We have an integrator who builds test rigs for marine labs. They want a six-legged motion platform (a Stewart table) to fit into each customer's hall. The first job is lowering a 216 kg scale model of an offshore deck on to its legs while copying a ship's motion. Plan on about 20 a year, each built to order.

It has to carry 500 kg, centred, with the load's centre of mass up to 300 mm above the deck. From its normal height I want 350 mm of vertical travel in total, 200 mm each way sideways and fore-aft, and 12° each way in roll, pitch and yaw, one axis at a time. It should reach 200 mm/s in any direction. If the power fails, the loaded deck must stay where it is. Setting down is delicate, so no leg may have more than 0.1 mm of lost motion when its load reverses. The customers' fixtures bolt to M10 threads on a 120 mm grid, 12 by 12. The model's frame must sit at least 60 mm clear of the deck for lashing straps, and run 350 mm past one edge. Only 20 kg hangs out there, spread across the width.

The feet must stand within a 2.4 m square of concrete floor, where M16 anchors are allowed. Raised fully and level, no part of the platform may be higher than 1.9 m, because of the crane. The goods lift limits it to 600 kg without load. The hall is dry, with some concrete dust. The control cabinet is a separate job; it gives you 220 V for the motors and 6 kW in total. We can spend about €40,000 on each platform, so be careful with special tooling and one-off parts.

# The design

## What one leg has to do

The load and the moving deck weigh about 700 kg. The legs lean 31.5° at normal height, so each carries 700 × 9.81 / (6 × 0.853) = 1.34 kN. With the legs at unequal lengths and the load 300 mm up, the worst leg carries an estimated 3.2 kN. That figure sizes the drives.

A leg can never change length faster than the deck moves, so 200 mm/s at the deck needs at most 200 mm/s in a leg.

## Joint circles and stroke

The lower joints lie on a 920 mm radius and the upper ones on 555 mm, in pairs 180 mm apart. A leg is 1,268 mm between centres at normal height and works from 1,138 to 1,488 mm. Its joints are 662 mm apart in plan, so the deck heaves √(1,488² − 662²) − √(1,138² − 662²) = 407 mm.

More stroke is not harmless. The deck would fold over if legs differed by an estimated 443 mm. The switches allow 350 mm, the buffers 370 mm, and buffers squeezed by a full-speed blow about 394 mm.

## Options weighed

| Choice | Taken | Alternative | Why it loses |
|---|---|---|---|
| Stroke | 350 mm | 300 mm | about 349 mm of heave, with nothing in hand |
| Screw lead | 5 mm | 10 mm | halves the rated thrust to 1.8 kN, under 3.2 |
| Motor | 1 kW, 3.18 N m | 750 W, 2.39 N m | 2.7 kN, under 3.2 |
| Motor position | in line, under the screw | beside the barrel, with a belt | saves height that we don't need; hangs 3.5 kg off the leg's axis |
| Joints | crosses on taper rollers | spherical rod ends | tilt only about 15°; these joints need 40° to 60° |
| Lower seats | tilted 25° | level | legs lean 27.6° inward, so the pitch joint would start with 26° of its 40° used up |
| Deck | 20 mm aluminium, 98 kg | 20 mm steel, 286 kg | takes the platform to about 680 kg |

Steel as light as the aluminium would be 7 mm thick, too thin for M10 threads.

## Thrust, from motor to rod

- **Rated thrust:** 3.18 × 2π × 0.9 / 0.005 = 3.6 kN; peak 10.8 kN.
- **Speed:** 3,000 rpm × 5 mm = 250 mm/s.
- **Brake:** 5 × 2π / 0.005 = 6.3 kN, against an estimated 4.6 kN in the worst leg with the buffers squeezed.
- **Ball screw, 25 × 5, 16.2 kN:** (16.2 / 3.2)³ = 130 million turns, or 650 km at the worst load.
- **Rod, Ø36 with a 28 mm bore:** its thread undercut has 229 mm², so the peak gives 47 MPa. Taken as a pin-ended strut over the whole extended leg, it buckles at about 47 kN.

Two angular contact bearings in the neck take the screw's thrust. The motor hangs inside a Ø152 can, which carries the force round it to the foot; four tie screws take the pull.

A bronze key stops the piston from turning. The leg then lacks one freedom, so each upper fork holds a swivel between two thrust bearings.

## Joints without rattle

Each cross runs on four taper roller bearings, preloaded by locknuts. The pitch cones slide on a ground 20 mm pin, because they can't be pressed on inside the fork. At the limits of size, the pin fits at both ends of a leg add 0.055 mm of play. Clamped ears hold pin and sleeve.

Upper and lower joint blocks are one design: a plate, two cheeks, a rib and four caps. Six identical blocks suit the price better than two kinds of three. The upper ones sit level, since the legs there lean sideways by 31° but hardly at all in pitch.

## Deck and overhang

The deck is 1,350 mm square. Six steel channels, 70 mm high, lift the model's frame and run 400 mm past one edge. A longer deck would give the reach but not the strap room.

## Pieces, at 20 platforms a year

Only the barrel earns a tool of its own: one extrusion die for 63 m of profile a year. Everything else starts as plate, sheet, bar, tube or section.

| Pieces | Material | Process |
|---|---|---|
| Corner plates, pads, wedges | S235 | laser, welded |
| Pedestals, beams, connector panel | S235 sections | sawn, welded |
| Block plates, cheeks, ribs | S355 | laser, then milled, drilled or bored |
| Bearing caps | S235 | milled |
| Crosses, pins, sleeves, rod ends | 42CrMo4 | turned; bearing fits ground |
| Forks | C45 | milled |
| Cans with bases and lids, necks, front caps, pistons | 6061-T6 | turned, milled |
| Barrels | 6063-T6 | extruded, bored, honed |
| Piston rods | C45 tube | turned, ground, chromed |
| Retainers, spacers | C45 | turned |
| Guide keys; swivel glands | phosphor bronze | sawn; turned |
| Tip guides | acetal | turned |
| Buffers; slit fillers | polyurethane foam; NBR | cut from sheet |
| Striker rings; socket covers | S355; S235 | laser |
| Deck | 6061-T6 | laser, drilled, tapped |
| Rails | S235 channel | sawn, drilled |

Laser-cut pieces stay flat, and only their seats and holes are machined. The barrel's section is constant, with screw ports, sensor slots and key seat in the profile.

Bought: motors with brake and encoder, couplings, ball screws, bearings, seals, locknuts, bushes, wipers, limit switches, connectors and fasteners.

## Stops and cables

Magnetic switches end the stroke. Foam buffers lie 10 mm beyond them at each end.

Power, encoder and sensor cables hang from each leg to the floor inside the base, and end at 18 sockets on one beam. Each can has a removable cover that carries its two sockets and gives access to the motor's plugs.

## Building and servicing it

1. Weld, machine and paint the base; level, pack and anchor it.
2. Close the blocks round their crosses and forks on the bench, then bolt three to the base.
3. Build each cylinder from the neck outward, set it on its can base and fit four long tie screws.
4. Bolt rails and upper blocks to the deck, and hoist it over the drawn-in rods.
5. Run each rod out on to its rod end and tighten it with two spanners on their flats.
6. Set the switches and measure the twelve joint centres for the controller.

One nipple greases all four bearings of a cross. The ball nut's nipple faces a plugged port in the barrel at normal height.

## Check against the brief

| Target | Verdict |
|---|---|
| 500 kg, centre 300 mm up | met on thrust: 3.2 kN estimated, 3.6 kN rated; the ship's accelerations are to be asked of the buyer, and thrust and motor heat worked out for them; motor heat in the closed can to be tested |
| Heave 350 mm | met, 407 mm |
| Sideways and fore-aft ±200 mm | met, about ±300 mm: the shortest leg is then √(1,081² + 362²) = 1,140 mm, and may be 1,138 |
| Roll, pitch, yaw ±12° | met, ±15°: no leg gets shorter than √((1,081 − 555 sin 15°)² + 662²) = 1,148 mm |
| 200 mm/s | met, 250 mm/s in the leg |
| Holds without power | met, 6.3 kN brakes against 4.6 kN |
| Lost motion 0.1 mm | to be tested; pin fits give at most 0.055 mm |
| M10 grid, 12 by 12 | met with the rails off; fitted rails cover four of the twelve rows, and the buyer must say whether the other eight will do beside the model |
| 60 mm clear, 350 mm overhang | met, 70 and 400 mm; all 20 kg on one rail's tip would give 196 × 400 / 9,600 = 8 MPa, against 235 |
| Feet in a 2.4 m square | met, 2.16 × 1.87 m |
| Height 1.9 m | met, 1.71 m over the rails |
| 600 kg | met: summed by groups, 181 + 142 + 6 × 23 + 12 × 2.5 = 491 kg; the program's 430 kg is a rougher estimate |
| Concrete dust | to be tested; wipers, lip seals and filtered breathers |
| 220 V, 6 kW | met in use: lifting takes 700 × 9.81 × 0.2 / 0.9 = 1.5 kW from the motors; all six 1 kW motors at full rating would draw more than 6 kW, so the drives must cap them |
| 20 a year | met, with one die |
| €40,000 | not costed; served by the common block, stock sections and standard bearings; a priced parts list is needed before release |

Trade-offs that I accept:

- The base relies on its floor anchors; a hard stop could lift a corner without them.
- The tie screws take only 12 N m, as more would dish the can's base and lid.
- The switches' magnetic reach and the buffers' squeeze are estimates, and both guard the folding limit. They are tested first.
One point stays open: buffers squeezed flat would allow 370 + 2 × 20 = 410 mm, close to the estimated 443 mm. That limit must be worked out over all poses before release, and the stroke shortened if it proves lower.

design.py (build123d, millimetres) builds the pieces and their assembly, and ends with product, the parts list, where each made piece names the folder of its shop programs. Its other words: bodies: what moves as one, the first standing still; joins: how the copies of a body hold; joints: a tree, each at 0 in the pose drawn; stops: copies that meet at the end of a range; loops: pins that close a linkage; couples: gears, screws, belts and cables; cables: drawn only; order: each copy with the way it comes from, and how far; show: about six seconds of the product at work; stands: false if it is held, hung or bolted down; mounted: what a wall, door or bench holds; carries: the load of its use; yearly: how many are made in a year; spec: the ratings, loads, sizes and flows of such a product; drives: what moves each axis; tools: tool points with their payload; tolerances: datums, sizes and fits that matter, by piece. Part 1 of 3:

FILE: design.py
"""Six-axis Stewart motion platform: six electric cylinders between twelve universal joints."""
import math
from collections import defaultdict

from build123d import *


# ---------------------------------------------------------------- hexapod
LOWER_R, UPPER_R, PAIR = 920, 555, 90  # joint circles; half the distance within a pair
LEG_LENGTH = 1268  # centre to centre, as it stands
# The deck would fold over if the legs could differ by 443; squeezed buffers let them differ by 394. With 500 kg centred 300 above the deck,
# a leg then carries 4.6 kN at most, against its brake's 6.3; between the switches it carries 3.2 kN at most, against its rated 3.6.
STROKE_IN, STROKE_OUT, OVERRUN = 130, 220, 10  # to the limit switches, and on from each of them to its buffer
STOP_IN, STOP_OUT = STROKE_IN + OVERRUN, STROKE_OUT + OVERRUN
LOWER_ROLL, LOWER_PITCH, UPPER_ROLL, UPPER_PITCH = (-45, 45), (-40, 40), (-55, 60), (-52, 48)  # swing of the universal joints; no set of strokes takes them further
CORNERS = (90, 210, 330)
TILT = 25  # of the lower blocks, toward the middle
DECK_TURN = -30

# ---------------------------------------------------------------- threads
PITCH = {3: 0.5, 4: 0.7, 6: 1, 8: 1.25, 10: 1.5, 16: 2}
CLEAR = {3: 3.2, 4: 4.5, 6: 6.6, 8: 9, 10: 11, 16: 18}
COUNTERBORE = {6: (11, 6.5), 8: (14, 8.5)}
SINK_D = {4: 9.2, 10: 22.8}
FINE = 1.5  # pitch of the large threads
DOWEL_D, DOWEL_L, DOWEL_DEPTH, DOWEL_SLOT = 8, 20, 14, 2  # of each pair, one stands in a slot
DOWEL_SEAT, DOWEL_SLIP = DOWEL_D - 0.02, DOWEL_D + 0.05  # pressed into one piece, sliding in the other
DOWEL_FREE = DOWEL_D + 0.2  # where a pilot centres, and the dowel only clocks
HEX_KEY, HEX_DEPTH, HEX_FLOOR = 8, 7, 9  # sockets that hold a pin while it is tightened

# ---------------------------------------------------------------- joint blocks: x along the roll axes, z toward the legs
BLOCK_X, BLOCK_Y, BLOCK_T, BLOCK_SEAT = 236, 260, 10, 65  # seat: from the joint centres to the mounting face
BLOCK_BOLTS = [(x, y) for x in (-78, -55, 55, 78) for y in (-119, 119)]  # a straight driver passes the cross
BLOCK_DOWELS = [(-60, -98), (60, 98)]
CHEEK_T, CHEEK_IN, CHEEK_TOP, CHEEK_CORNER = 25, 88, 33, 12
CHEEK_FOOT, CHEEK_MID = BLOCK_T - BLOCK_SEAT, CHEEK_IN + CHEEK_T / 2
CHEEK_LIP_D, CHEEK_LIP_T = 37, 8  # shoulder of the bearing and seat of its seal
CHEEK_DOWEL_Y, CHEEK_SCREW_DEPTH = 40, 24
SLIT = 3  # no cutter of 1 mm reaches through these slits
CHEEK_SLIT = [(PAIR - 15, 0), (49, 0), (49, 17), (8, 17), (8, CHEEK_TOP + 3)]
CLAMP_Y, CLAMP_DEPTH = 23, 34
RIB_T, RIB_TOP, RIB_SCREWS, RIB_DEPTH = 15, 12, (-10, -36), 16
CAP_W, CAP_R, CAP_T, CAP_HOLES, CROWN_D, CROWN_H, CROWN_EDGE = 64, 7, 8, 50, 54, 30, 2
CAP_PILOT_D, CAP_PILOT_H, CAP_ROOM_D, CAP_ROOM_H, CAP_SCREW_DEPTH = 41.8, 2, 36, 25, 14

# ---------------------------------------------------------------- universal joints
JOURNAL, JOINT_OD, JOINT_W, RING_W = 20, 42, 15, 12  # taper roller bearings 32004
TIGHT, CUP_TIGHT = 0.01, 0.03  # interference of a bearing's ring on its shaft (k5) and in its housing (N7)
JOURNAL_SEAT, JOINT_SEAT = JOURNAL + TIGHT, JOINT_OD - CUP_TIGHT
LOCKNUT_D, LOCKNUT_H = 32, 8  # M20 x 1
ROLL_SEAL, PITCH_SEAL, SEAL_W = 25, 30, 5  # rotary seals 25 x 37 and 30 x 42; their lips face outward, and let the old grease out
LAND_PLAY, LIP_DROP, LIP_CONE = 0.02, 2.7, 3  # each land starts with a cone of 24 degrees that opens the lip, to DIN 3760
ROLL_LAND, PITCH_LAND = ROLL_SEAL - LAND_PLAY, PITCH_SEAL - LAND_PLAY
CROSS_D, CROSS_W, CROSS_CREST, CROSS_TOE, SHAFT_D, SHAFT_END = 76, 46, 26, 52, 32, CHEEK_IN - 1
CROSS_LIP_D, CROSS_LIP_W = 36, 5  # shoulder between the pitch bearings, with room for their cages
GREASE_WAY, NIPPLE_Z, NIPPLE_SEAT, NIPPLE_SPOT_D = 9, 66, 14, 12  # one nipple feeds all four bearings of a cross
NIPPLE_DEPTH = 7  # of a nipple's thread
ROLL_BACK = CHEEK_IN + CHEEK_LIP_T
ROLL_NUT, LAND_END = ROLL_BACK + JOINT_W, ROLL_BACK - 1
ROLL_THREAD, CROSS_END = ROLL_NUT - 2, ROLL_NUT + LOCKNUT_H + 1
FORK_X, FORK_Y, FORK_GAP, FORK_TIP, FORK_THROAT, FORK_TOP = 60, 76, CROSS_W + 2, -28, 63, 78
FORK_CORNER, SHOULDER_H, SHOULDER_ANGLE, THROAT_R = 10, 15, 41, 9
HUB_D, HUB_TOP, HUB_THREAD = 44, 103, 36
HUB_THREAD_END, HUB_CORE_END, HUB_ROOM_D, HUB_FLOOR = 89, 86, 31, 67
HUB_PLUG_THREAD = 12  # M12 x 1: it lets a key through to the swivel pin, and is then plugged
HUB_NIPPLE_Z, HUB_NIPPLE_SEAT, HUB_NIPPLE_SPOT_D = (FORK_THROAT + FORK_TOP) / 2, FORK_X / 2 - 3.5, 11  # the swivel's nipple is sunk in the inward side
EAR_BORE, EAR_CHAMFER = PITCH_SEAL, 1
EAR_SLIT_Z, EAR_SLIT_L, EAR_SCREW_Z, EAR_SCREW_SEAT, EAR_SCREW_DEPTH = 50, 44, 24, 15, 46
EAR_MID, EAR_STOP_D = (FORK_Y + FORK_GAP) / 4, 5  # the bar of the slit ends in two holes
PIN_HEAD_D, PIN_HEAD_T, PIN_PLAY = 44, 4, 0.5
PIN_JOURNAL, PIN_BAND = JOURNAL - 0.01, (-0.006, 0.003)  # 20 g5: the pitch cones stand still under the leg's load, and slide on their pin
SLEEVE_BAND = "JS6"  # the sleeve carries the pin's threaded end in its ear, and slides on it as closely as the cones do
PIN_SEAT = CROSS_LIP_W / 2 + JOINT_W
PIN_NUT = FORK_Y / 2 + PIN_PLAY + PIN_HEAD_T
PIN_THREAD, PIN_END = PIN_NUT - 2, PIN_NUT + LOCKNUT_H + 1
COLLAR_D, COLLAR_END, COLLAR_SCREW_Z, SET_SCREW_L = 42, 115, 109, 8
COLLAR_FLATS = 36  # for a spanner on the rod end
THRUST_BORE, THRUST_OD, THRUST_H, THRUST_HB, THRUST_R, THRUST_BALL, THRUST_N = 17, 30, 9, 18, 0.3, 4.762, 13  # bearings 51103
SWIVEL_FLANGE_T, SWIVEL_JOURNAL, SWIVEL_SHANK = 6, THRUST_BORE + TIGHT, THRUST_BORE - 0.05
SWIVEL_Z = HUB_FLOOR + THRUST_H
GLAND_Z, SWIVEL_GAP = SWIVEL_Z + SWIVEL_FLANGE_T + THRUST_H, 0.5
SWIVEL_NOSE, SWIVEL_END, SWIVEL_SCREW_Z, SWIVEL_SCREW_DEPTH, SWIVEL_HEAD_ROOM = SWIVEL_Z - 4, 118, 128, 18, 18  # an M10 draws the pin into the rod end
GLAND_PINS, PIN_HOLE = 26, 4  # for a pin spanner
GLAND_GROOVE_W, GLAND_GROOVE_X = 2, THRUST_HB / 2  # the old grease leaves downward, along a groove in the gland's bore

# ---------------------------------------------------------------- legs: z from the lower joint centre, x outward
CAN_D, CAN_BORE, CAN_SEAT_D, CAN_FOOT, CAN_TOP = 152, 136, 142, COLLAR_END, 320
CAN_BASE_T, LID_T, FOOT_PILOT_D, FOOT_PILOT_H = 14, 18, COLLAR_D - 0.05, 3
FOOT_FORK_TOP, CAN_BASE_TOP = COLLAR_END + FOOT_PILOT_H, CAN_FOOT + CAN_BASE_T
FOOT_SCREWS, FOOT_SCREW_DEPTH, FOOT_DOWEL_X = [(x, y) for x in (-7.5, 7.5) for y in (-11, 11)], 22, 9
CAN_DOWEL_Z, CAN_DOWEL_DEPTH = CAN_FOOT + CAN_BASE_T / 2, 16  # a dowel in the base's rim clocks the can by a notch
CAN_NOTCH = (CAN_FOOT - DOWEL_D / 2, CAN_DOWEL_Z + 1)
CAN_SCREW_AT, CAN_SCREW_Z, CAN_SCREW_DEPTH = 200, CAN_TOP - LID_T / 2, 9  # a sunk screw clocks the can on its lid, and carries it while the leg is lifted
TIES = [(x, y) for x in (-24, 24) for y in (-53, 53)]
COVER_L, COVER_W, COVER_T, COVER_R, COVER_Z, COVER_SEAT = 142, 54, 3, 4, 207, 71  # the sockets' cover, on a flat of the can's inward side
COVER_FLAT_L, COVER_SCREWS = COVER_L + 2, [(x, y) for x in (-64, 64) for y in (-20, 20)]
WINDOW_L, WINDOW_W, WINDOW_R = 114, 44, 9  # under the cover, a hand reaches the motor's plugs
SOCKET_X, SOCKET_THREAD, SOCKET_FACE = (35, -35), 20, COVER_SEAT + COVER_T  # power and encoder, along the cover
SOCKET_Z = [COVER_Z + x for x in SOCKET_X]
SOCKET_HOLE, SOCKET_PLATE, SOCKET_PLATE_T, SOCKET_PCD = 20, 28, 3, 32  # M23 flange sockets
MOTOR_W, MOTOR_FLANGE_T, MOTOR_SPIGOT_D, MOTOR_SPIGOT_H, MOTOR_PCD = 80, 10, 70, 3, 90  # 80 mm servo flange
MOTOR_SHAFT_D, MOTOR_SHAFT_L, STATOR_L, BRAKE_L, ENCODER_L, ROTOR_D = 19, 35, 98, 34, 26, 44
MOTOR_Z = CAN_TOP - LID_T
ENCODER_Z = MOTOR_Z - STATOR_L - BRAKE_L
MOTOR_SCREW_DEPTH = 12
LEAD_X, MOTOR_LEAD_Z, ENCODER_LEAD_Y, ENCODER_LEAD_Z = -48, 210, 8, 162  # the motor's two sockets face each other behind the window
CLIP_X, CLIP_DEPTH = -60, 9  # the sensor leads' clip on the lid
COUPLING_D, COUPLING_Z, COUPLING_HUB, COUPLING_GAP, COUPLING_BORE = 40, 307, 18, 16, 21  # jaw coupling
SHAFT_KEY_W, SHAFT_KEY_L, SHAFT_KEY_IN, SHAFT_KEY_OUT = 6, 14, 3.5, 2.8  # DIN 6885 A 6 x 6 x 14; depths of its ways in shaft and hub
MOTOR_KEY_Z = COUPLING_Z + COUPLING_HUB / 2
SCREW_KEY_Z = MOTOR_KEY_Z + COUPLING_HUB + COUPLING_GAP
NECK_D, NECK_FOOT, NECK_FLANGE_Z, NECK_BORE, NECK_PCD, NECK_SCREW_DEPTH = 74, 318, 388, 44, 58, 17
LID_SCREW_Z = NECK_FOOT - 6
ACCESS_Y, ACCESS_Z = 14, SCREW_KEY_Z  # in line with the coupling's clamp screw
ACCESS_THREAD, ACCESS_SPOT_D, ACCESS_FACE, ACCESS_PLUG_L = 10, 12, 30, 10
BARREL_W, BARREL_R, BARREL_BORE, BARREL_Z, BARREL_L, BARREL_HOLES, BARREL_DEPTH = 80, 8, 64, 418, 525, 62, 24
BARREL_TOP, BARREL_MID = BARREL_Z + BARREL_L, BARREL_Z + BARREL_L / 2
SLOT_Y, SLOT_MOUTH, SLOT_LIP, SLOT_W, SLOT_DEPTH = 12, 5, 1.5, 6.5, 5.5  # sensor slots
FLUTE_Y, FLUTE_W, FLUTE_DEPTH = 25, 3, 1.2
RAW_BORE = BARREL_BORE - 0.5  # as extruded
REGISTER_D, REGISTER_L, LEAD_IN_L = 67, 6, 4  # bored in the faced ends; a cone leads the wear rings into the honed bore
SPIGOT_D, SPIGOT_H = REGISTER_D - 0.05, REGISTER_L - 1
KEY_W, KEY_T, KEY_L, KEY_BACK, KEY_PLAY, KEY_SEAT = 10, 8, 446, 34, 0.1, 10.4
KEY_SCREWS = [65 * k for k in range(-3, 4)]
BREATHERS, BREATHER_THREAD = (-230, 230), 10
SCREW_D, SCREW_LEAD, SCREW_Z, SCREW_L = 25, 5, 412, 510  # rolled ball screw; 3000 rpm is d x n = 75,000, so its nut has end deflectors
SCREW_JOURNAL_L, SCREW_THREAD_L, SCREW_END_D, SCREW_END_L, SCREW_HEX, TIP_L, GUIDE_L = 51, 13, 18, 20, 6, 16, 12
SCREW_OD, SCREW_W = 47, 14  # two sealed angular contact bearings 7204 B, back to back, in H7 and on js5
SPACER_D, SPACER_L, NECK_LIP_D, NECK_LIP_T = 30, 12, 41, 6
SPACER_Z = SCREW_Z - SPACER_L
SCREW_SEAT_Z = SPACER_Z - 2 * SCREW_W
RETAINER_THREAD, RETAINER_Z, RETAINER_TOP, NECK_TOP = 50, SPACER_Z, SCREW_Z, BARREL_Z + SPIGOT_H
RETAINER_WEB_Z, RETAINER_BORE, RETAINER_PINS, RETAINER_PIN_DEPTH = RETAINER_Z + 2, SPACER_D + 1, 40, 7
BUFFER_D, BUFFER_BORE, BUFFER_T, STRIKER_D, STRIKER_T = 58, 38, 20, 62, 3
NUT_D, NUT_L, NUT_FLANGE_D, NUT_FLANGE_T, NUT_FLATS, NUT_PCD = 40, 23, 62, 10, 48, 51
NUT_HOLES = [(NUT_PCD / 2 * math.cos(math.radians(a)), NUT_PCD / 2 * math.sin(math.radians(a))) for a in (45, 90, 135, 225, 270, 315)]
NUT_Z = RETAINER_TOP + BUFFER_T + STRIKER_T + 6 + NUT_FLANGE_T + STOP_IN  # drawn in, the heads of its M6 screws meet the striker ring
PORT_Z, PORT_THREAD = NUT_Z - NUT_FLANGE_T / 2, 10  # at stroke 0 a port in the barrel faces the nut's grease nipple
PISTON_D, PISTON_L, PISTON_SCREW_DEPTH, KEYWAY_X, KEYWAY_FLARE = 63, 111, 17, 25.5, 2  # its length sets the stroke between the buffers
WEAR_D, WEAR_W, WEAR_RIM, MAGNET_D, MAGNET_W, RING_GAP = 60, 10, 3, 56, 7, 12
WEAR_Z, MAGNET_Z = (WEAR_RIM, PISTON_L - WEAR_RIM - WEAR_W), (PISTON_L - MAGNET_W) / 2
ROD_D, ROD_BORE, ROD_PLAY, ROD_THREAD, ROD_THREAD_L, ROD_END_THREAD, ROD_END_L = 36, 28, 0.08, 35, 27, 30, 22
PISTON_FLOOR = PISTON_L + 4 - ROD_THREAD_L
ROD_FLATS, ROD_FLATS_L, ROD_RAMP = 34, 13, 30  # a spanner holds the rod at its outer end, which stays outside the wiper; ramps ease the lip on
ROD_NOSE_D, ROD_NOSE_END = ROD_BORE - 0.4, COLLAR_END + ROD_END_L + 8  # the rod end's nose finds the rod before the thread does
VENT_D, VENT_Z = 4, 32  # the rod's bore breathes into the barrel
ROD_Z = NUT_Z + PISTON_FLOOR
ROD_L = LEG_LENGTH - COLLAR_END - ROD_Z
HEAD_T, BOSS_D, BOSS_H = 24, 62, 14
HEAD_TOP, HEAD_FLOOR = BARREL_TOP + HEAD_T + BOSS_H, NUT_Z + PISTON_L + STOP_OUT + BUFFER_T
PRY_L, PRY_DEPTH, PRY_H = 20, 2, 5  # a notch in the front cap's outward face, to lift it off the barrel
BUSH_D, BUSH_L, HEAD_BORE, WIPER_D, WIPER_H = 40, 20, 36.6, 48, 7
WIPER_Z = HEAD_TOP - WIPER_H
SHAFT_CLIP_T, SHAFT_CLIP_GROOVE, SHAFT_CLIP_SLOT = 1.2, 19, 1.3  # DIN 471 20 x 1.2
SHAFT_CLIP_LUG, SHAFT_CLIP_B, SHAFT_CLIP_HOLE, SHAFT_CLIP_WIDE, SHAFT_CLIP_GAP = 4, 2.6, 2, 4, 3.6
SENSOR_L, SENSOR_REACH = 30, 6  # a limit switch trips when the magnet is this far from its middle, and is clamped where it trips at the stroke's end

# ---------------------------------------------------------------- base: x outward at a corner
FOOT_T, FOOT_IN, FOOT_OUT, FOOT_W, FOOT_R, FOOT_WINDOW = 15, 745, 1160, 320, 15, 280
STUDS, STUD_L = (775, 1132), 190
STUD_WASHER_D, STUD_WASHER_BORE, STUD_WASHER_T = 30, 17, 3  # ISO 7089 M16
ANCHORS = [(x, y) for x in STUDS for y in (-130, 130)]  # for the site's M16 floor anchors; a stop at 1 g with full load pulls 2 kN on each
POST_W, POST_WALL, POST_R, POST_H, POST_X = 300, 6, 12, 65, 955
PAD_T, PAD_WINDOW = 12, (230, 250)
POST_TOP = FOOT_T + POST_H
PAD_TOP = POST_TOP + PAD_T
BEAM_W, BEAM_H, BEAM_WALL, BEAM_R, BEAM_X, BEAM_MITRE = 120, 60, 2.5, 5, 600, 60
WEDGE_W, WEDGE_T, WEDGE_WALL, WEDGE_TOE = 270, 12, 6, 2
WEDGE_WINDOW = (2 * CHEEK_IN, 170)  # lets the welder in
PANEL_L, PANEL_LEG, PANEL_T, PANEL_HOLE_Z = 700, 60, 5, 36
EARTH_X = 16 - PANEL_L / 2  # the frame's earth stud, M6
PANEL_WAYS, PANEL_STEP, SIGNAL_THREAD = (-34, 0, 32), 108, 16  # power, encoder and sensors of each leg

# ---------------------------------------------------------------- deck
DECK_W, DECK_R, GRID, GRID_COUNT = 1350, 6, 120, 12
DECK_T = 20  # 25 is more aluminium than the laser cuts
RAIL_H, RAIL_W, RAIL_T = 70, 40, 3
RAIL_L = 1750
RAILS = [(-442, 1), (-202, -1), (-202, 1), (202, -1), (202, 1), (442, -1)]  # each channel's back, and the way it opens
RAIL_SCREWS, RAIL_GAUGE = (-600, 0, 480), 22

# ---------------------------------------------------------------- cables: power, encoder and sensors of each leg, loose on the floor
CABLE_D, CABLE_GAP, SAG_Z, INLINE_DROP = (10, 7, 5), 22, 150, 100
LEAD_D, LEAD_BEND = (7, 5), (21, 16)  # power and encoder leads in the can; their loops let the cover be held 100 off its seat
PANEL_ORDER = (4, 3, 2, 1, 6, 5)  # the legs, from left to right
FLOOR_ROUTES = {1: [(165, 520, 0), (175, 300, 0), (140, 120, 0)], 2: [(-100, 520, 0), (10, 310, 0), (85, 130, 0)],
                3: [(-560, -215, 60), (-390, -250, 45), (-220, -370, 65)], 4: [(-460, -400, 50), (-340, -415, 50)],
                5: [(460, -395, 20), (340, -400, 30)], 6: [(560, -230, 5), (400, -215, 0), (240, -300, 0)]}
COIL_AT, COIL_R, COIL_TURNS, COIL_EXIT = (70, -310), 150, 5, [(30, -265, 12), (40, -370, 16), (140, -430, 30)]
SPARE_LOOP = [(600, -110, 3), (510, 20, 3), (400, 115, 3), (280, 120, 3), (220, 20, 3), (280, -90, 3), (420, -130, 3), (450, -220, 16), (330, -300, 16), (220, -400, 25)]
CONDUIT_D, CONDUIT_LAY = 40, [(6, -6), (11, 4), (4, 9)]
CONDUIT_LOOPS = [((-30, -35), 145, range(5, -176, -45), 20), ((-320, 100), 150, range(0, 271, 45), 20), ((-320, 100), 150, [315], 40),
                 ((-320, 100), 150, range(0, 136, 45), 60), ((-410, -215), 170, range(160, 271, 55), 20)]  # centre, radius, angles, height
CONDUIT_END = (-160, -385, 20)


def sin(a):
    return math.sin(math.radians(a))


def cos(a):
    return math.cos(math.radians(a))


def tan(a):
    return math.tan(math.radians(a))


def spot(azimuth, radial, across=0, z=0):
    return Vector(radial * cos(azimuth) - across * sin(azimuth), radial * sin(azimuth) + across * cos(azimuth), z)


def square(side):
    return [(x * side / 2, y * side / 2) for x, y in ((1, 1), (-1, 1), (-1, -1), (1, -1))]


def circle_of(pcd, count, start=0):
    return [(pcd / 2 * cos(start + 360 * k / count), pcd / 2 * sin(start + 360 * k / count)) for k in range(count)]


WEDGE_RUN, WEDGE_RISE = WEDGE_W * cos(TILT), WEDGE_W * sin(TILT)
WEDGE_X = LOWER_R + (BLOCK_SEAT + WEDGE_T) * sin(TILT) - WEDGE_RUN / 2
LOWER_Z = PAD_TOP + WEDGE_RISE / 2 + (BLOCK_SEAT + WEDGE_T) * cos(TILT)
UPPER_Z = LOWER_Z + math.sqrt(LEG_LENGTH**2 - (spot(60, UPPER_R, -PAIR) - spot(0, LOWER_R, PAIR)).length ** 2)
DECK_Z = UPPER_Z + BLOCK_SEAT
BEAM_L = 2 * (BEAM_X * tan(BEAM_MITRE) - POST_W / 2 / cos(BEAM_MITRE))
WEDGE_BACK_H = WEDGE_RISE - WEDGE_WALL * tan(TILT)
WEDGE_SIDE = [(WEDGE_TOE / tan(TILT), 0), (WEDGE_RUN, 0), (WEDGE_RUN, WEDGE_RISE), (WEDGE_TOE / tan(TILT), WEDGE_TOE)]
CHEEK = [(-BLOCK_Y / 2, CHEEK_FOOT), (BLOCK_Y / 2, CHEEK_FOOT), (BLOCK_Y / 2, CHEEK_TOP - CHEEK_CORNER), (BLOCK_Y / 2 - CHEEK_CORNER, CHEEK_TOP),
         (CHEEK_CORNER - BLOCK_Y / 2, CHEEK_TOP), (-BLOCK_Y / 2, CHEEK_TOP - CHEEK_CORNER)]
CONDUIT = [Vector(*centre, z) + spot(a, r) for centre, r, angles, z in CONDUIT_LOOPS for a in angles] + [CONDUIT_END]
CHEEK_SLITS = [[(side * x, y) for x, y in CHEEK_SLIT] for side in (-1, 1)]
FILLER = [(CHEEK_LIP_D / 2, 0), (CAP_W / 2, 0), (CAP_W / 2, CHEEK_T), (JOINT_OD / 2, CHEEK_T), (JOINT_OD / 2, CHEEK_LIP_T), (CHEEK_LIP_D / 2, CHEEK_LIP_T)]
SHOULDER_W = SHOULDER_H * tan(SHOULDER_ANGLE)
ROD_FLAT = [(ROD_FLATS / 2, ROD_L), (ROD_FLATS / 2, ROD_L - ROD_FLATS_L), (ROD_D / 2, ROD_L - ROD_FLATS_L - (ROD_D - ROD_FLATS) / 2 / tan(ROD_RAMP)), (ROD_D / 2, ROD_L)]
CAP_SCREWS = [(side * PAIR + x, y) for side in (-1, 1) for x, y in square(CAP_HOLES)]
CHEEK_SCREWS = [(x * CHEEK_MID, y * PAIR) for x in (-1, 1) for y in (-1, 1)]
CHEEK_DOWELS = [(x * CHEEK_MID, y * CHEEK_DOWEL_Y) for x in (-1, 1) for y in (-1, 1)]
PLATE_DOWELS = [Vector(p) for p in BLOCK_DOWELS + CHEEK_DOWELS]
PLATE_HOLES = [tuple(p)[:2] for p in PLATE_DOWELS[::2]]
PLATE_SLOTS = [[tuple(b + (b - a).normalized() * end * DOWEL_SLOT / 2)[:2] for end in (-1, 1)] for a, b in zip(PLATE_DOWELS[::2], PLATE_DOWELS[1::2])]
PANEL_HOLES = [[(k - 2.5) * PANEL_STEP + way for way in PANEL_WAYS] for k in range(6)]
UPPER_ON_DECK = [corner + 60 - DECK_TURN for corner in CORNERS]
DECK_GRID = [((i - (GRID_COUNT - 1) / 2) * GRID, (j - (GRID_COUNT - 1) / 2) * GRID) for j in range(GRID_COUNT) for i in range(GRID_COUNT)]
DECK_BOLTS = [tuple(spot(a, UPPER_R + x, -y))[:2] for a in UPPER_ON_DECK for x, y in BLOCK_BOLTS]
DECK_DOWELS = [tuple(spot(a, UPPER_R + x, -y))[:2] for a in UPPER_ON_DECK for x, y in BLOCK_DOWELS]
DECK_RAIL_HOLES = [(x, y + way * RAIL_GAUGE) for y, way in RAILS for x in RAIL_SCREWS]
DECK_THREADS = DECK_BOLTS + [p for p in DECK_GRID if all(math.dist(p, q) > 2 * CLEAR[8] for q in DECK_BOLTS + DECK_DOWELS + DECK_RAIL_HOLES)]

# ---------------------------------------------------------------- turned outlines: (diameter, z, chamfer), up the outside and down the inside
CROSS_HALF = [(CROSS_D, CROSS_CREST), (SHAFT_D, CROSS_TOE), (SHAFT_D, SHAFT_END, 0.5), (ROLL_LAND, SHAFT_END), (ROLL_LAND, LAND_END - LIP_CONE),
              (ROLL_LAND - LIP_DROP, LAND_END), (JOURNAL_SEAT, LAND_END), (JOURNAL_SEAT, CROSS_END, 1), (0, CROSS_END)]
CROSS = [(d, -z, *c) for d, z, *c in CROSS_HALF[::-1]] + CROSS_HALF
PIN = [(0, -FORK_Y / 2 - PIN_HEAD_T), (PIN_HEAD_D, -FORK_Y / 2 - PIN_HEAD_T, 1), (PIN_HEAD_D, -FORK_Y / 2), (PITCH_LAND, -FORK_Y / 2),
       (PITCH_LAND, -PIN_SEAT - LIP_CONE), (PITCH_LAND - LIP_DROP, -PIN_SEAT), (PIN_JOURNAL, -PIN_SEAT), (PIN_JOURNAL, PIN_END, 1), (0, PIN_END)]
SLEEVE = [(JOURNAL, PIN_SEAT, 0.3), (PITCH_LAND - LIP_DROP, PIN_SEAT), (PITCH_LAND, PIN_SEAT + LIP_CONE), (PITCH_LAND, PIN_NUT - PIN_HEAD_T),
          (PIN_HEAD_D, PIN_NUT - PIN_HEAD_T), (PIN_HEAD_D, PIN_NUT, 1), (JOURNAL, PIN_NUT, 0.3)]
CAN = [(CAN_SEAT_D, CAN_FOOT, 0.5), (CAN_D, CAN_FOOT, 1.5), (CAN_D, CAN_TOP, 1.5), (CAN_SEAT_D, CAN_TOP, 0.5), (CAN_SEAT_D, MOTOR_Z),
       (CAN_BORE, MOTOR_Z), (CAN_BORE, CAN_BASE_TOP), (CAN_SEAT_D, CAN_BASE_TOP)]
CAN_BASE = [(COLLAR_D, CAN_FOOT, 0.5), (CAN_SEAT_D - 0.1, CAN_FOOT, 0.5), (CAN_SEAT_D - 0.1, CAN_BASE_TOP, 0.8), (0, CAN_BASE_TOP), (0, FOOT_FORK_TOP),
            (COLLAR_D, FOOT_FORK_TOP)]
LID = [(MOTOR_SPIGOT_D, MOTOR_Z, 0.5), (CAN_SEAT_D - 0.1, MOTOR_Z, 0.8), (CAN_SEAT_D - 0.1, CAN_TOP, 0.5), (NECK_D, CAN_TOP, 0.5),
       (NECK_D, NECK_FOOT), (NECK_BORE, NECK_FOOT), (NECK_BORE, MOTOR_Z + MOTOR_SPIGOT_H + 0.5), (MOTOR_SPIGOT_D, MOTOR_Z + MOTOR_SPIGOT_H + 0.5)]
FLANGE_BLANK = 108  # milled to the barrel's square; what is left of the round breaks the corners
NECK = [(NECK_BORE, NECK_FOOT, 0.5), (NECK_D - 0.05, NECK_FOOT, 0.5), (NECK_D - 0.05, NECK_FLANGE_Z), (FLANGE_BLANK, NECK_FLANGE_Z),
        (FLANGE_BLANK, BARREL_Z), (SPIGOT_D, BARREL_Z), (SPIGOT_D, NECK_TOP, 0.5), (BARREL_BORE, NECK_TOP), (BARREL_BORE, RETAINER_TOP),
        (RETAINER_THREAD, RETAINER_TOP), (RETAINER_THREAD, RETAINER_Z - 0.75), (RETAINER_THREAD + 0.4, RETAINER_Z - 0.75),
        (RETAINER_THREAD + 0.4, RETAINER_Z - 3.75), (SCREW_OD, RETAINER_Z - 3.75, (RETAINER_THREAD - FINE - SCREW_OD) / 2), (SCREW_OD, SCREW_SEAT_Z),
        (NECK_LIP_D, SCREW_SEAT_Z), (NECK_LIP_D, SCREW_SEAT_Z - NECK_LIP_T), (NECK_BORE, SCREW_SEAT_Z - NECK_LIP_T)]
SPACER = [(JOURNAL + 0.05, 0, 0.3), (SPACER_D, 0, 0.4), (SPACER_D, SPACER_L, 0.4), (JOURNAL + 0.05, SPACER_L, 0.3)]
RETAINER = [(NECK_LIP_D, RETAINER_Z), (RETAINER_THREAD, RETAINER_Z, 1), (RETAINER_THREAD, RETAINER_TOP, 1), (RETAINER_BORE, RETAINER_TOP, 0.5),
            (RETAINER_BORE, RETAINER_WEB_Z), (NECK_LIP_D, RETAINER_WEB_Z)]
BARREL_END = [(FLANGE_BLANK, BARREL_L / 2), (REGISTER_D, BARREL_L / 2, 0.3), (REGISTER_D, BARREL_L / 2 - REGISTER_L), (BARREL_BORE, BARREL_L / 2 - REGISTER_L - LEAD_IN_L)]
BARREL = BARREL_END + [(d, -z, *c) for d, z, *c in BARREL_END[::-1]]
PISTON_GROOVES = [(WEAR_D, WEAR_Z[0], WEAR_W), (MAGNET_D, MAGNET_Z, MAGNET_W), (WEAR_D, WEAR_Z[1], WEAR_W)]
PISTON = [(NUT_D, 0, 0.5), (PISTON_D, 0, 0.5), *[p for d, z, w in PISTON_GROOVES for p in ((PISTON_D, z), (d, z), (d, z + w), (PISTON_D, z + w))],
          (PISTON_D, PISTON_L, 0.5), (ROD_THREAD, PISTON_L), (ROD_THREAD, PISTON_FLOOR + 3), (ROD_THREAD + 0.4, PISTON_FLOOR + 3),
          (ROD_THREAD + 0.4, PISTON_FLOOR), (ROD_BORE, PISTON_FLOOR), (ROD_BORE, NUT_L + 1), (NUT_D, NUT_L + 1)]
ROD = [(ROD_BORE, 0, 0.5), (ROD_THREAD, 0, 1), (ROD_THREAD, ROD_THREAD_L - 3), (ROD_THREAD - 2.2, ROD_THREAD_L - 3),
       (ROD_THREAD - 2.2, ROD_THREAD_L), (ROD_D - ROD_PLAY, ROD_THREAD_L), (ROD_D - ROD_PLAY, ROD_L - 2.5), (ROD_D - 1.8, ROD_L),
       (ROD_END_THREAD, ROD_L), (ROD_END_THREAD, ROD_L - ROD_END_L - 1), (ROD_END_THREAD + 0.4, ROD_L - ROD_END_L - 1),
       (ROD_END_THREAD + 0.4, ROD_L - ROD_END_L - 4), (ROD_BORE, ROD_L - ROD_END_L - 4)]
TIP_GUIDE = [(JOURNAL + 0.1, 0, 0.3), (ROD_BORE - 0.4, 0, 1), (ROD_BORE - 0.4, GUIDE_L - 0.1, 1), (JOURNAL + 0.1, GUIDE_L - 0.1, 0.3)]
HEAD = [(BARREL_BORE, BARREL_TOP - SPIGOT_H), (SPIGOT_D, BARREL_TOP - SPIGOT_H, 0.5), (SPIGOT_D, BARREL_TOP), (FLANGE_BLANK, BARREL_TOP),
        (FLANGE_BLANK, BARREL_TOP + HEAD_T), (BOSS_D, BARREL_TOP + HEAD_T), (BOSS_D, HEAD_TOP, 1.5), (WIPER_D, HEAD_TOP, 0.5), (WIPER_D, WIPER_Z),
        (HEAD_BORE, WIPER_Z), (HEAD_BORE, HEAD_FLOOR + BUSH_L), (BUSH_D, HEAD_FLOOR + BUSH_L), (BUSH_D, HEAD_FLOOR, 0.8), (BARREL_BORE, HEAD_FLOOR)]
ROD_END = [(THRUST_BORE, HUB_TOP + SWIVEL_GAP, 0.5), (COLLAR_D, HUB_TOP + SWIVEL_GAP, 0.5), (COLLAR_D, COLLAR_END, 1),
           (ROD_END_THREAD - 2.4, COLLAR_END), (ROD_END_THREAD - 2.4, COLLAR_END + 3), (ROD_END_THREAD, COLLAR_END + 3),
           (ROD_END_THREAD, COLLAR_END + ROD_END_L - 1.2), (ROD_NOSE_D, COLLAR_END + ROD_END_L), (ROD_NOSE_D, ROD_NOSE_END, 1),
           (SWIVEL_HEAD_ROOM, ROD_NOSE_END), (SWIVEL_HEAD_ROOM, SWIVEL_SCREW_Z), (CLEAR[10], SWIVEL_SCREW_Z), (CLEAR[10], SWIVEL_END), (THRUST_BORE, SWIVEL_END)]
SWIVEL_PIN = [(0, SWIVEL_NOSE), (SWIVEL_JOURNAL, SWIVEL_NOSE, 0.5), (SWIVEL_JOURNAL, SWIVEL_Z), (THRUST_OD - 1, SWIVEL_Z),
              (THRUST_OD - 1, SWIVEL_Z + SWIVEL_FLANGE_T, 0.3), (SWIVEL_JOURNAL, SWIVEL_Z + SWIVEL_FLANGE_T), (SWIVEL_JOURNAL, GLAND_Z - 5),
              (SWIVEL_SHANK, GLAND_Z - 4), (SWIVEL_SHANK, SWIVEL_END, 0.3), (0, SWIVEL_END)]
GLAND = [(THRUST_BORE, GLAND_Z, 0.5), (HUB_THREAD, GLAND_Z, 1), (HUB_THREAD, HUB_TOP - SWIVEL_GAP, 1), (THRUST_BORE, HUB_TOP - SWIVEL_GAP, 0.5)]

LOW = (Align.CENTER, Align.CENTER, Align.MIN)
HIGH = (Align.CENTER, Align.CENTER, Align.MAX)


def chamfered(outline):
    """A turned outline as (radius, z), with its chamfers cut."""
    corners, points = [Vector(p[0] / 2, p[1]) for p in outline], []
    for k, (corner, given) in enumerate(zip(corners, outline)):
        neighbours = (corners[k - 1], corners[(k + 1) % len(corners)])
        points += [corner + (n - corner).normalized() * given[2] for n in neighbours] if len(given) > 2 else [corner]
    return [(p.X, p.Y) for p in points]


def half_section(outline):
    with BuildSketch(Plane.XZ) as section:
        Polygon(*chamfered(outline), align=None)
    return section.sketch


def turned(outline):
    with BuildPart() as piece:
        revolve(half_section(outline), axis=Axis.Z)
    return piece.part


def ring(outside, bore, height):
    return turned([(bore, 0), (outside, 0), (outside, height), (bore, height)])


def tapped(size, depth):
    """A blind tapped hole down -z: the thread, then three pitches of the tap drill and its point."""
    core, end = size - PITCH[size], -depth - 3 * PITCH[size]
    return turned([(0, end - core / 2 * tan(20)), (core, end), (core, -depth), (size, -depth), (size, 0), (0, 0)])


def reamed(size, depth):
    """A blind reamed hole down -z, with the drill's end under it."""
    core = round(size - 0.2, 1)
    return turned([(0, -depth - 1 - core / 2 * tan(20)), (core, -depth - 1), (core, -depth), (size, -depth), (size, 0), (0, 0)])


def hex_socket(key):
    """A hexagon broached down -z in a drilled hole."""
    hole = turned([(0, -HEX_FLOOR - key / 2 * tan(20)), (key, -HEX_FLOOR), (key, 0), (0, 0)])
    with BuildPart() as socket:
        add(hole)
        with BuildSketch():
            RegularPolygon(key / 2 + 0.02, 6, major_radius=False)
        extrude(amount=-HEX_DEPTH)
    return socket.part


def facing(point, way):
    """A place whose z points the given way."""
    return Plane(point, z_dir=way).location


# ---------------------------------------------------------------- base
def make_corner_plate():
    with BuildPart() as plate:
        with BuildSketch():
            with Locations(((FOOT_IN + FOOT_OUT) / 2, 0)):
                RectangleRounded(FOOT_OUT - FOOT_IN, FOOT_W, FOOT_R)
            with Locations((POST_X, 0)):
                RectangleRounded(FOOT_WINDOW, FOOT_WINDOW, FOOT_R, mode=Mode.SUBTRACT)
        extrude(amount=FOOT_T)
        with Locations(*[(x, 0, 0) for x in STUDS]):
            Hole(16 / 2)
        with Locations(*ANCHORS):
            Hole(CLEAR[16] / 2)
    return plate.part


def make_pedestal():
    with BuildPart() as pedestal:
        with BuildSketch():
            RectangleRounded(POST_W, POST_W, POST_R)
            RectangleRounded(POST_W - 2 * POST_WALL, POST_W - 2 * POST_WALL, POST_R - POST_WALL, mode=Mode.SUBTRACT)
        extrude(amount=POST_H)
    return pedestal.part


def make_pedestal_pad():
    with BuildPart() as pad:
        with BuildSketch():
            RectangleRounded(POST_W, POST_W, POST_R)
            RectangleRounded(*PAD_WINDOW, FOOT_R, mode=Mode.SUBTRACT)
        extrude(amount=PAD_T)
    return pad.part


def make_base_beam():
    with BuildPart() as beam:
        with BuildSketch(Plane.YZ):
            RectangleRounded(BEAM_W, BEAM_H, BEAM_R)
            RectangleRounded(BEAM_W - 2 * BEAM_WALL, BEAM_H - 2 * BEAM_WALL, BEAM_R - BEAM_WALL, mode=Mode.SUBTRACT)
        extrude(amount=BEAM_L, both=True)
        for end in (-1, 1):
            split(bisect_by=Plane((end * BEAM_L / 2, 0, 0), z_dir=(-end * cos(BEAM_MITRE), sin(BEAM_MITRE), 0)))
    return beam.part


def make_wedge_side():
    with BuildPart() as side:
        with BuildSketch():
            Polygon(*WEDGE_SIDE, align=None)
        extrude(amount=WEDGE_WALL)
    return side.part


def make_wedge_back():
    with BuildPart() as back:
        Box(WEDGE_W - 2 * WEDGE_WALL, WEDGE_BACK_H, WEDGE_WALL, align=(Align.CENTER, Align.MIN, Align.MIN))
    return back.part


def make_wedge_top():
    with BuildPart() as top:
        with BuildSketch():
            Rectangle(WEDGE_W, WEDGE_W)
            RectangleRounded(*WEDGE_WINDOW, FOOT_R, mode=Mode.SUBTRACT)
        extrude(amount=-WEDGE_T)
        with Locations(*BLOCK_BOLTS):
            Hole(10 / 2)
        with Locations(*BLOCK_DOWELS):
            Hole(DOWEL_SEAT / 2)
    return top.part


def make_connector_panel():
    with BuildPart() as panel:
        with BuildSketch(Plane.YZ):
            Polygon((0, 0), (PANEL_LEG, 0), (PANEL_LEG, PANEL_T), (PANEL_T, PANEL_T), (PANEL_T, PANEL_LEG), (0, PANEL_LEG), align=None)
        extrude(amount=PANEL_L / 2, both=True)
        for ways in PANEL_HOLES:
            for x, thread in zip(ways, (SOCKET_THREAD, SOCKET_THREAD, SIGNAL_THREAD)):
                with Locations(facing((x, 0, PANEL_HOLE_Z), (0, -1, 0))):
                    Hole(thread / 2)
        with Locations(facing((EARTH_X, 0, PANEL_HOLE_Z), (0, -1, 0))):
            Hole(6 / 2)
    return panel.part


# ---------------------------------------------------------------- joint blocks
def make_block_plate():
    with BuildPart() as plate:
        Box(BLOCK_X, BLOCK_Y, BLOCK_T, align=LOW)
        with Locations(*BLOCK_BOLTS):
            Hole(CLEAR[10] / 2)
        with Locations(*PLATE_HOLES):
            Hole(DOWEL_SLIP / 2)
        with BuildSketch():
            for (x0, y0), (x1, y1) in PLATE_SLOTS:
                SlotCenterPoint(((x0 + x1) / 2, (y0 + y1) / 2), (x1, y1), DOWEL_SLIP)
        extrude(amount=BLOCK_T, mode=Mode.SUBTRACT)
        with Locations(*[facing((x, y, 0), (0, 0, -1)) for x, y in CHEEK_SCREWS]):
            CounterSinkHole(CLEAR[10] / 2, SINK_D[10] / 2, counter_sink_angle=90)
    return plate.part


def make_cheek():
    """Lying on its inner face. Two screws in its free edge close the stepped slits on the bearings."""
    thread, long_thread, cap_thread, dowel = tapped(6, CLAMP_DEPTH), tapped(10, CHEEK_SCREW_DEPTH), tapped(6, CAP_SCREW_DEPTH), reamed(DOWEL_SEAT, DOWEL_DEPTH)
    with BuildPart() as cheek:
        with BuildSketch():
            Polygon(*CHEEK, align=None)
        extrude(amount=CHEEK_T)
        with Locations((-PAIR, 0, CHEEK_T), (PAIR, 0, CHEEK_T)):
            CounterBoreHole(CHEEK_LIP_D / 2, JOINT_OD / 2, CHEEK_T - CHEEK_LIP_T)
        mouths, floors = cheek.edges().filter_by(GeomType.CIRCLE).group_by(Axis.Z)[:-3:-1]
        chamfer(mouths + floors.group_by(SortBy.RADIUS)[0], 0.5)
        with BuildSketch():
            for slit in CHEEK_SLITS:
                for (x0, y0), (x1, y1) in zip(slit, slit[1:]):
                    SlotCenterPoint(((x0 + x1) / 2, (y0 + y1) / 2), (x1, y1), SLIT)
        extrude(amount=CHEEK_T, mode=Mode.SUBTRACT)
        with Locations(*[(0, y, CHEEK_T) for y in RIB_SCREWS]):
            CounterBoreHole(CLEAR[8] / 2, COUNTERBORE[8][0] / 2, COUNTERBORE[8][1])
        with Locations(*[(x, y, CHEEK_T) for x, y in CAP_SCREWS]):
            add(cap_thread, mode=Mode.SUBTRACT)
        with Locations(*[facing((x, CHEEK_TOP, CHEEK_T / 2), (0, 1, 0)) for x in (-CLAMP_Y, CLAMP_Y)]):
            CounterBoreHole(CLEAR[6] / 2, COUNTERBORE[6][0] / 2, COUNTERBORE[6][1], CHEEK_TOP - CHEEK_SLIT[2][1])
            add(thread, mode=Mode.SUBTRACT)
        with Locations(*[facing((x, CHEEK_FOOT, CHEEK_T / 2), (0, -1, 0)) for x in (-PAIR, PAIR)]):
            add(long_thread, mode=Mode.SUBTRACT)
        with Locations(*[facing((x, CHEEK_FOOT, CHEEK_T / 2), (0, -1, 0)) for x in (-CHEEK_DOWEL_Y, CHEEK_DOWEL_Y)]):
            add(dowel, mode=Mode.SUBTRACT)
    return cheek.part


def make_slit_filler():
    """Bonded into a cheek's slit, it shuts the bearing's seat from the seal to the cap; x = 0 is the bearing's axis."""
    with BuildPart() as filler:
        with BuildSketch():
            Polygon(*FILLER, align=None)
        extrude(amount=SLIT / 2, both=True)
    return filler.part


def make_block_rib():
    thread = tapped(8, RIB_DEPTH)
    with BuildPart() as rib:
        with Locations((0, 0, CHEEK_FOOT)):
            Box(2 * CHEEK_IN, RIB_T, RIB_TOP - CHEEK_FOOT, align=LOW)
        with Locations(*[facing((end * CHEEK_IN, 0, z), (end, 0, 0)) for end in (-1, 1) for z in RIB_SCREWS]):
            add(thread, mode=Mode.SUBTRACT)
    return rib.part


def make_bearing_cap():
    with BuildPart() as cap:
        with BuildSketch():
            RectangleRounded(CAP_W, CAP_W, CAP_R)
        extrude(amount=CAP_T)
        Cylinder(CROWN_D / 2, CROWN_H, align=LOW)
        chamfer(cap.edges().sort_by(Axis.Z)[-1], CROWN_EDGE)
        Cylinder(CAP_PILOT_D / 2, CAP_PILOT_H, align=HIGH)
        chamfer(cap.edges().sort_by(Axis.Z)[0], 0.5)
        with Locations((0, 0, CAP_ROOM_H)):
            Cylinder(CAP_ROOM_D / 2, CAP_ROOM_H + CAP_PILOT_H, align=HIGH, mode=Mode.SUBTRACT)
        with Locations(*square(CAP_HOLES)):
            Hole(CLEAR[6] / 2)
    return cap.part


# ---------------------------------------------------------------- universal joints
def make_cross():
    """The roll shaft lies along z; the pitch bearings sit in its lozenge, along y. Grease goes along its bore to them and into both caps."""
    with BuildPart() as cross:
        revolve(half_section(CROSS), axis=Axis.Z)
        Box(2 * CROSS_D, CROSS_W, 4 * CROSS_END, mode=Mode.INTERSECT)
        with Locations(*[facing((0, side * CROSS_W / 2, 0), (0, side, 0)) for side in (-1, 1)]):
            CounterBoreHole(CROSS_LIP_D / 2, JOINT_SEAT / 2, (CROSS_W - CROSS_LIP_W) / 2)
        chamfer([e for e in cross.edges().filter_by(GeomType.CIRCLE) if abs(e.radius - JOINT_SEAT / 2) < 0.01 and abs(e.arc_center.Y) > CROSS_W / 4], 0.5)
        Cylinder(GREASE_WAY / 2, 2 * CROSS_END, mode=Mode.SUBTRACT)
        with Locations(facing((0, NIPPLE_SEAT, NIPPLE_Z), (0, 1, 0))):
            Cylinder(NIPPLE_SPOT_D / 2, SHAFT_D, align=LOW, mode=Mode.SUBTRACT)
            Cylinder(6 / 2, NIPPLE_SEAT, align=HIGH, mode=Mode.SUBTRACT)
    return cross.part

def fork_body():
    """A screw in each ear closes its T-shaped slit on the pin."""
    thread = tapped(6, EAR_SCREW_DEPTH)
    with BuildPart() as fork:
        with Locations((0, 0, FORK_TIP)):
            Box(FORK_X, FORK_Y, FORK_TOP - FORK_TIP, align=LOW)
        chamfer(fork.edges().filter_by(Axis.Y).group_by(Axis.Z)[0], FORK_CORNER)
        with BuildSketch(Plane.YZ):
            for side in (-1, 1):
                Polygon(*[(side * FORK_Y / 2, FORK_TOP), (side * (FORK_Y / 2 - SHOULDER_W), FORK_TOP), (side * FORK_Y / 2, FORK_TOP - SHOULDER_H)][::side], align=None)
            with Locations((0, FORK_THROAT)):
                RectangleRounded(FORK_GAP, 2 * (FORK_THROAT - FORK_TIP), THROAT_R, align=(Align.CENTER, Align.MAX))
        extrude(amount=FORK_X, both=True, mode=Mode.SUBTRACT)
        with Locations((0, 0, FORK_TOP)):
            Cylinder(HUB_D / 2, HUB_TOP - FORK_TOP, align=LOW)
        with Locations(*[facing((0, side * FORK_Y / 2, 0), (0, side, 0)) for side in (-1, 1)]):
            CounterSinkHole(EAR_BORE / 2, EAR_BORE / 2 + EAR_CHAMFER, FORK_Y / 2, 90)
        with BuildSketch(Plane.XZ):
            SlotCenterPoint((0, EAR_SLIT_Z / 2), (0, EAR_SLIT_Z), SLIT)
            SlotCenterPoint((0, EAR_SLIT_Z), (EAR_SLIT_L / 2, EAR_SLIT_Z), SLIT)
            with Locations((-EAR_SLIT_L / 2, EAR_SLIT_Z), (EAR_SLIT_L / 2, EAR_SLIT_Z)):
                Circle(EAR_STOP_D / 2)
        extrude(amount=FORK_Y, both=True, mode=Mode.SUBTRACT)
        with Locations(*[facing((-FORK_X / 2, y, EAR_SCREW_Z), (-1, 0, 0)) for y in (-EAR_MID, EAR_MID)]):
            CounterBoreHole(CLEAR[6] / 2, COUNTERBORE[6][0] / 2, FORK_X / 2 - EAR_SCREW_SEAT, FORK_X / 2)
            add(thread, mode=Mode.SUBTRACT)
    return fork.part


def make_fork():
    """The upper fork; its hub holds the swivel, in a room that is plugged toward the throat and filled with grease through a nipple."""
    body = fork_body()
    with BuildPart() as fork:
        add(body)
        chamfer(fork.edges().sort_by(Axis.Z)[-1], 0.5)
        for d, floor in ((HUB_THREAD, HUB_THREAD_END), (HUB_THREAD - FINE, HUB_CORE_END), (HUB_ROOM_D, HUB_FLOOR), (HUB_PLUG_THREAD, 0)):
            with Locations((0, 0, HUB_TOP)):
                Cylinder(d / 2, HUB_TOP - floor, align=HIGH, mode=Mode.SUBTRACT)
        with Locations(facing((-HUB_NIPPLE_SEAT, 0, HUB_NIPPLE_Z), (-1, 0, 0))):
            Cylinder(HUB_NIPPLE_SPOT_D / 2, FORK_X, align=LOW, mode=Mode.SUBTRACT)
            CounterBoreHole((6 - PITCH[6]) / 2, 6 / 2, NIPPLE_DEPTH, HUB_NIPPLE_SEAT)
    return fork.part


def make_foot_fork():
    """The lower fork; its collar is the pilot of the can's base, which a dowel clocks and four screws hold."""
    body, thread, dowel = fork_body(), tapped(8, FOOT_SCREW_DEPTH), reamed(DOWEL_SEAT, DOWEL_DEPTH)
    with BuildPart() as fork:
        add(body)
        with Locations((0, 0, HUB_TOP)):
            Cylinder(FOOT_PILOT_D / 2, FOOT_FORK_TOP - HUB_TOP, align=LOW)
        chamfer(fork.edges().sort_by(Axis.Z)[-1], 0.5)
        with Locations(*[(x, y, FOOT_FORK_TOP) for x, y in FOOT_SCREWS]):
            add(thread, mode=Mode.SUBTRACT)
        with Locations((FOOT_DOWEL_X, 0, FOOT_FORK_TOP)):
            add(dowel, mode=Mode.SUBTRACT)
        with Locations(facing((FOOT_DOWEL_X, 0, COLLAR_SCREW_Z), (1, 0, 0))):
            Cylinder(6 / 2, COLLAR_D, align=LOW, mode=Mode.SUBTRACT)
    return fork.part


def make_pitch_pin():
    socket = hex_socket(HEX_KEY)
    with BuildPart() as pin:
        revolve(half_section(PIN), axis=Axis.Z)
        with Locations((0, 0, PIN_END)):
            add(socket, mode=Mode.SUBTRACT)
    return pin.part


def make_pin_sleeve():
    with BuildPart() as sleeve:
        revolve(half_section(SLEEVE), axis=Axis.Z)
    return sleeve.part


def make_rod_end():
    with BuildPart() as end:
        revolve(half_section(ROD_END), axis=Axis.Z)
        Box(COLLAR_FLATS, 2 * COLLAR_D, 2 * ROD_NOSE_END, align=LOW, mode=Mode.INTERSECT)
        with Locations(facing((0, 0, COLLAR_SCREW_Z), (1, 0, 0))):
            Cylinder(6 / 2, COLLAR_D, align=LOW, mode=Mode.SUBTRACT)
    return end.part


def make_swivel_pin():
    socket, thread = hex_socket(HEX_KEY), tapped(10, SWIVEL_SCREW_DEPTH)
    with BuildPart() as pin:
        revolve(half_section(SWIVEL_PIN), axis=Axis.Z)
        with Locations(facing((0, 0, SWIVEL_NOSE), (0, 0, -1))):
            add(socket, mode=Mode.SUBTRACT)
        with Locations((0, 0, SWIVEL_END)):
            add(thread, mode=Mode.SUBTRACT)
    return pin.part


def make_swivel_gland():
    with BuildPart() as gland:
        revolve(half_section(GLAND), axis=Axis.Z)
        with Locations(*circle_of(GLAND_PINS, 2)):
            Hole(PIN_HOLE / 2, 2 * HUB_TOP)
        Box(GLAND_GROOVE_X, GLAND_GROOVE_W, HUB_TOP, align=(Align.MIN, Align.CENTER, Align.MIN), mode=Mode.SUBTRACT)
    return gland.part


# ---------------------------------------------------------------- electric cylinders
def can_screw(radius):
    return facing(spot(CAN_SCREW_AT, radius, 0, CAN_SCREW_Z), spot(CAN_SCREW_AT, 1))


def make_motor_can():
    with BuildPart() as can:
        revolve(half_section(CAN), axis=Axis.Z)
        with Locations((-COVER_SEAT, 0, COVER_Z)):
            Box(CAN_D, CAN_D, COVER_FLAT_L, align=(Align.MAX, Align.CENTER, Align.CENTER), mode=Mode.SUBTRACT)
        with BuildSketch(Plane.YZ):
            with Locations((0, COVER_Z)):
                RectangleRounded(WINDOW_W, WINDOW_L, WINDOW_R)
                with Locations(*[(across, up) for up, across in COVER_SCREWS]):
                    Circle(4 / 2)
            SlotCenterPoint((0, sum(CAN_NOTCH) / 2), (0, CAN_NOTCH[1]), DOWEL_FREE)
        extrude(amount=-CAN_D, mode=Mode.SUBTRACT)
        with Locations(can_screw(CAN_D / 2)):
            CounterSinkHole(CLEAR[4] / 2, SINK_D[4] / 2, CAN_D - CAN_SEAT_D, 90)
    return can.part


def make_socket_cover():
    """It carries both sockets and shuts the can's window; x runs along the leg."""
    with BuildPart() as cover:
        with BuildSketch():
            RectangleRounded(COVER_L, COVER_W, COVER_R)
            with Locations(*COVER_SCREWS):
                Circle(CLEAR[4] / 2, mode=Mode.SUBTRACT)
            with Locations(*[(x, 0) for x in SOCKET_X]):
                Circle(SOCKET_HOLE / 2, mode=Mode.SUBTRACT)
                with PolarLocations(SOCKET_PCD / 2, 4, 45):
                    Circle(3 / 2, mode=Mode.SUBTRACT)
        extrude(amount=COVER_T)
    return cover.part


def make_can_base():
    dowel = reamed(DOWEL_SEAT, CAN_DOWEL_DEPTH)
    with BuildPart() as base:
        revolve(half_section(CAN_BASE), axis=Axis.Z)
        for holes, d in ((TIES, 8), (FOOT_SCREWS, CLEAR[8]), ([(FOOT_DOWEL_X, 0)], DOWEL_FREE)):
            with Locations(*[(x, y, CAN_BASE_TOP) for x, y in holes]):
                Hole(d / 2)
        with Locations(facing((-CAN_SEAT_D / 2, 0, CAN_DOWEL_Z), (-1, 0, 0))):
            add(dowel, mode=Mode.SUBTRACT)
    return base.part


def make_can_lid():
    thread, clip_thread, rim_thread = tapped(6, MOTOR_SCREW_DEPTH), tapped(4, CLIP_DEPTH), tapped(4, CAN_SCREW_DEPTH)
    with BuildPart() as lid:
        revolve(half_section(LID), axis=Axis.Z)
        with Locations(*[(x, y, CAN_TOP) for x, y in TIES]):
            CounterBoreHole(CLEAR[8] / 2, COUNTERBORE[8][0] / 2, COUNTERBORE[8][1])
        with Locations(can_screw(CAN_SEAT_D / 2)):
            add(rim_thread, mode=Mode.SUBTRACT)
        with Locations(*[facing((x, y, MOTOR_Z), (0, 0, -1)) for x, y in circle_of(NECK_PCD, 4)]):
            CounterBoreHole(CLEAR[6] / 2, COUNTERBORE[6][0] / 2, LID_SCREW_Z - MOTOR_Z)
        with Locations(*[facing((x, y, MOTOR_Z), (0, 0, -1)) for x, y in circle_of(MOTOR_PCD, 4, 45)]):
            add(thread, mode=Mode.SUBTRACT)
        with Locations((CLIP_X, 0, CAN_TOP)):
            add(clip_thread, mode=Mode.SUBTRACT)
    return lid.part


def make_neck():
    thread = tapped(6, NECK_SCREW_DEPTH)
    with BuildPart() as neck:
        revolve(half_section(NECK), axis=Axis.Z)
        with BuildSketch():
            Rectangle(BARREL_W, BARREL_W)
            with Locations(*square(BARREL_HOLES)):
                Circle(CLEAR[8] / 2, mode=Mode.SUBTRACT)
        extrude(amount=LEG_LENGTH, mode=Mode.INTERSECT)
        with Locations(*[facing((x, y, NECK_FOOT), (0, 0, -1)) for x, y in circle_of(NECK_PCD, 4)]):
            add(thread, mode=Mode.SUBTRACT)
        with Locations(facing((-ACCESS_FACE, ACCESS_Y, ACCESS_Z), (-1, 0, 0))):
            Cylinder(ACCESS_SPOT_D / 2, NECK_D, align=LOW, mode=Mode.SUBTRACT)
            Cylinder(ACCESS_THREAD / 2, ACCESS_FACE, align=HIGH, mode=Mode.SUBTRACT)
    return neck.part


def make_bearing_spacer():
    """It sits against the end of the ball thread, and gives the inner rings a full shoulder."""
    with BuildPart() as spacer:
        revolve(half_section(SPACER), axis=Axis.Z)
    return spacer.part


def make_bearing_retainer():
    hole = turned([(0, -RETAINER_PIN_DEPTH), (PIN_HOLE, PIN_HOLE / 2 * tan(31) - RETAINER_PIN_DEPTH), (PIN_HOLE, 0), (0, 0)])
    with BuildPart() as retainer:
        revolve(half_section(RETAINER), axis=Axis.Z)
        with Locations(*[(x, y, RETAINER_TOP) for x, y in circle_of(RETAINER_PINS, 2)]):
            add(hole, mode=Mode.SUBTRACT)
    return retainer.part


def make_buffer():
    """Cellular polyurethane of 550 kg/m3, with room to bulge: the 23 J of a leg at full speed squeeze it by about 12 mm, with about 7 kN."""
    with BuildPart() as buffer:
        Cylinder(BUFFER_D / 2, BUFFER_T, align=LOW)
        Hole(BUFFER_BORE / 2)
    return buffer.part


def make_striker_ring():
    """It spreads the blow of the nut's screw heads over the lower buffer."""
    with BuildPart() as striker:
        Cylinder(STRIKER_D / 2, STRIKER_T, align=LOW)
        Hole(BUFFER_BORE / 2)
    return striker.part


def barrel_section():
    """The extruded profile: sensor slots on three faces, flutes on all four, screw ports, a seat for the key in the bore."""
    face = BARREL_W / 2
    with BuildSketch() as section:
        RectangleRounded(BARREL_W, BARREL_W, BARREL_R)
        Circle(RAW_BORE / 2, mode=Mode.SUBTRACT)
        with Locations(*square(BARREL_HOLES)):
            Circle((8 - PITCH[8]) / 2, mode=Mode.SUBTRACT)
        Rectangle(KEY_BACK, KEY_SEAT, align=(Align.MIN, Align.CENTER), mode=Mode.SUBTRACT)
        with PolarLocations(face, 4), Locations((0, -FLUTE_Y), (0, FLUTE_Y)):
            Rectangle(2 * FLUTE_DEPTH, FLUTE_W, mode=Mode.SUBTRACT)
        with PolarLocations(face, 3, 90, 270), Locations((0, -SLOT_Y), (0, SLOT_Y)):
            Rectangle(2 * SLOT_DEPTH, SLOT_MOUTH, mode=Mode.SUBTRACT)
            with Locations((-SLOT_LIP, 0)):
                Rectangle(SLOT_DEPTH - SLOT_LIP, SLOT_W, align=(Align.MAX, Align.CENTER), mode=Mode.SUBTRACT)
    return section.sketch
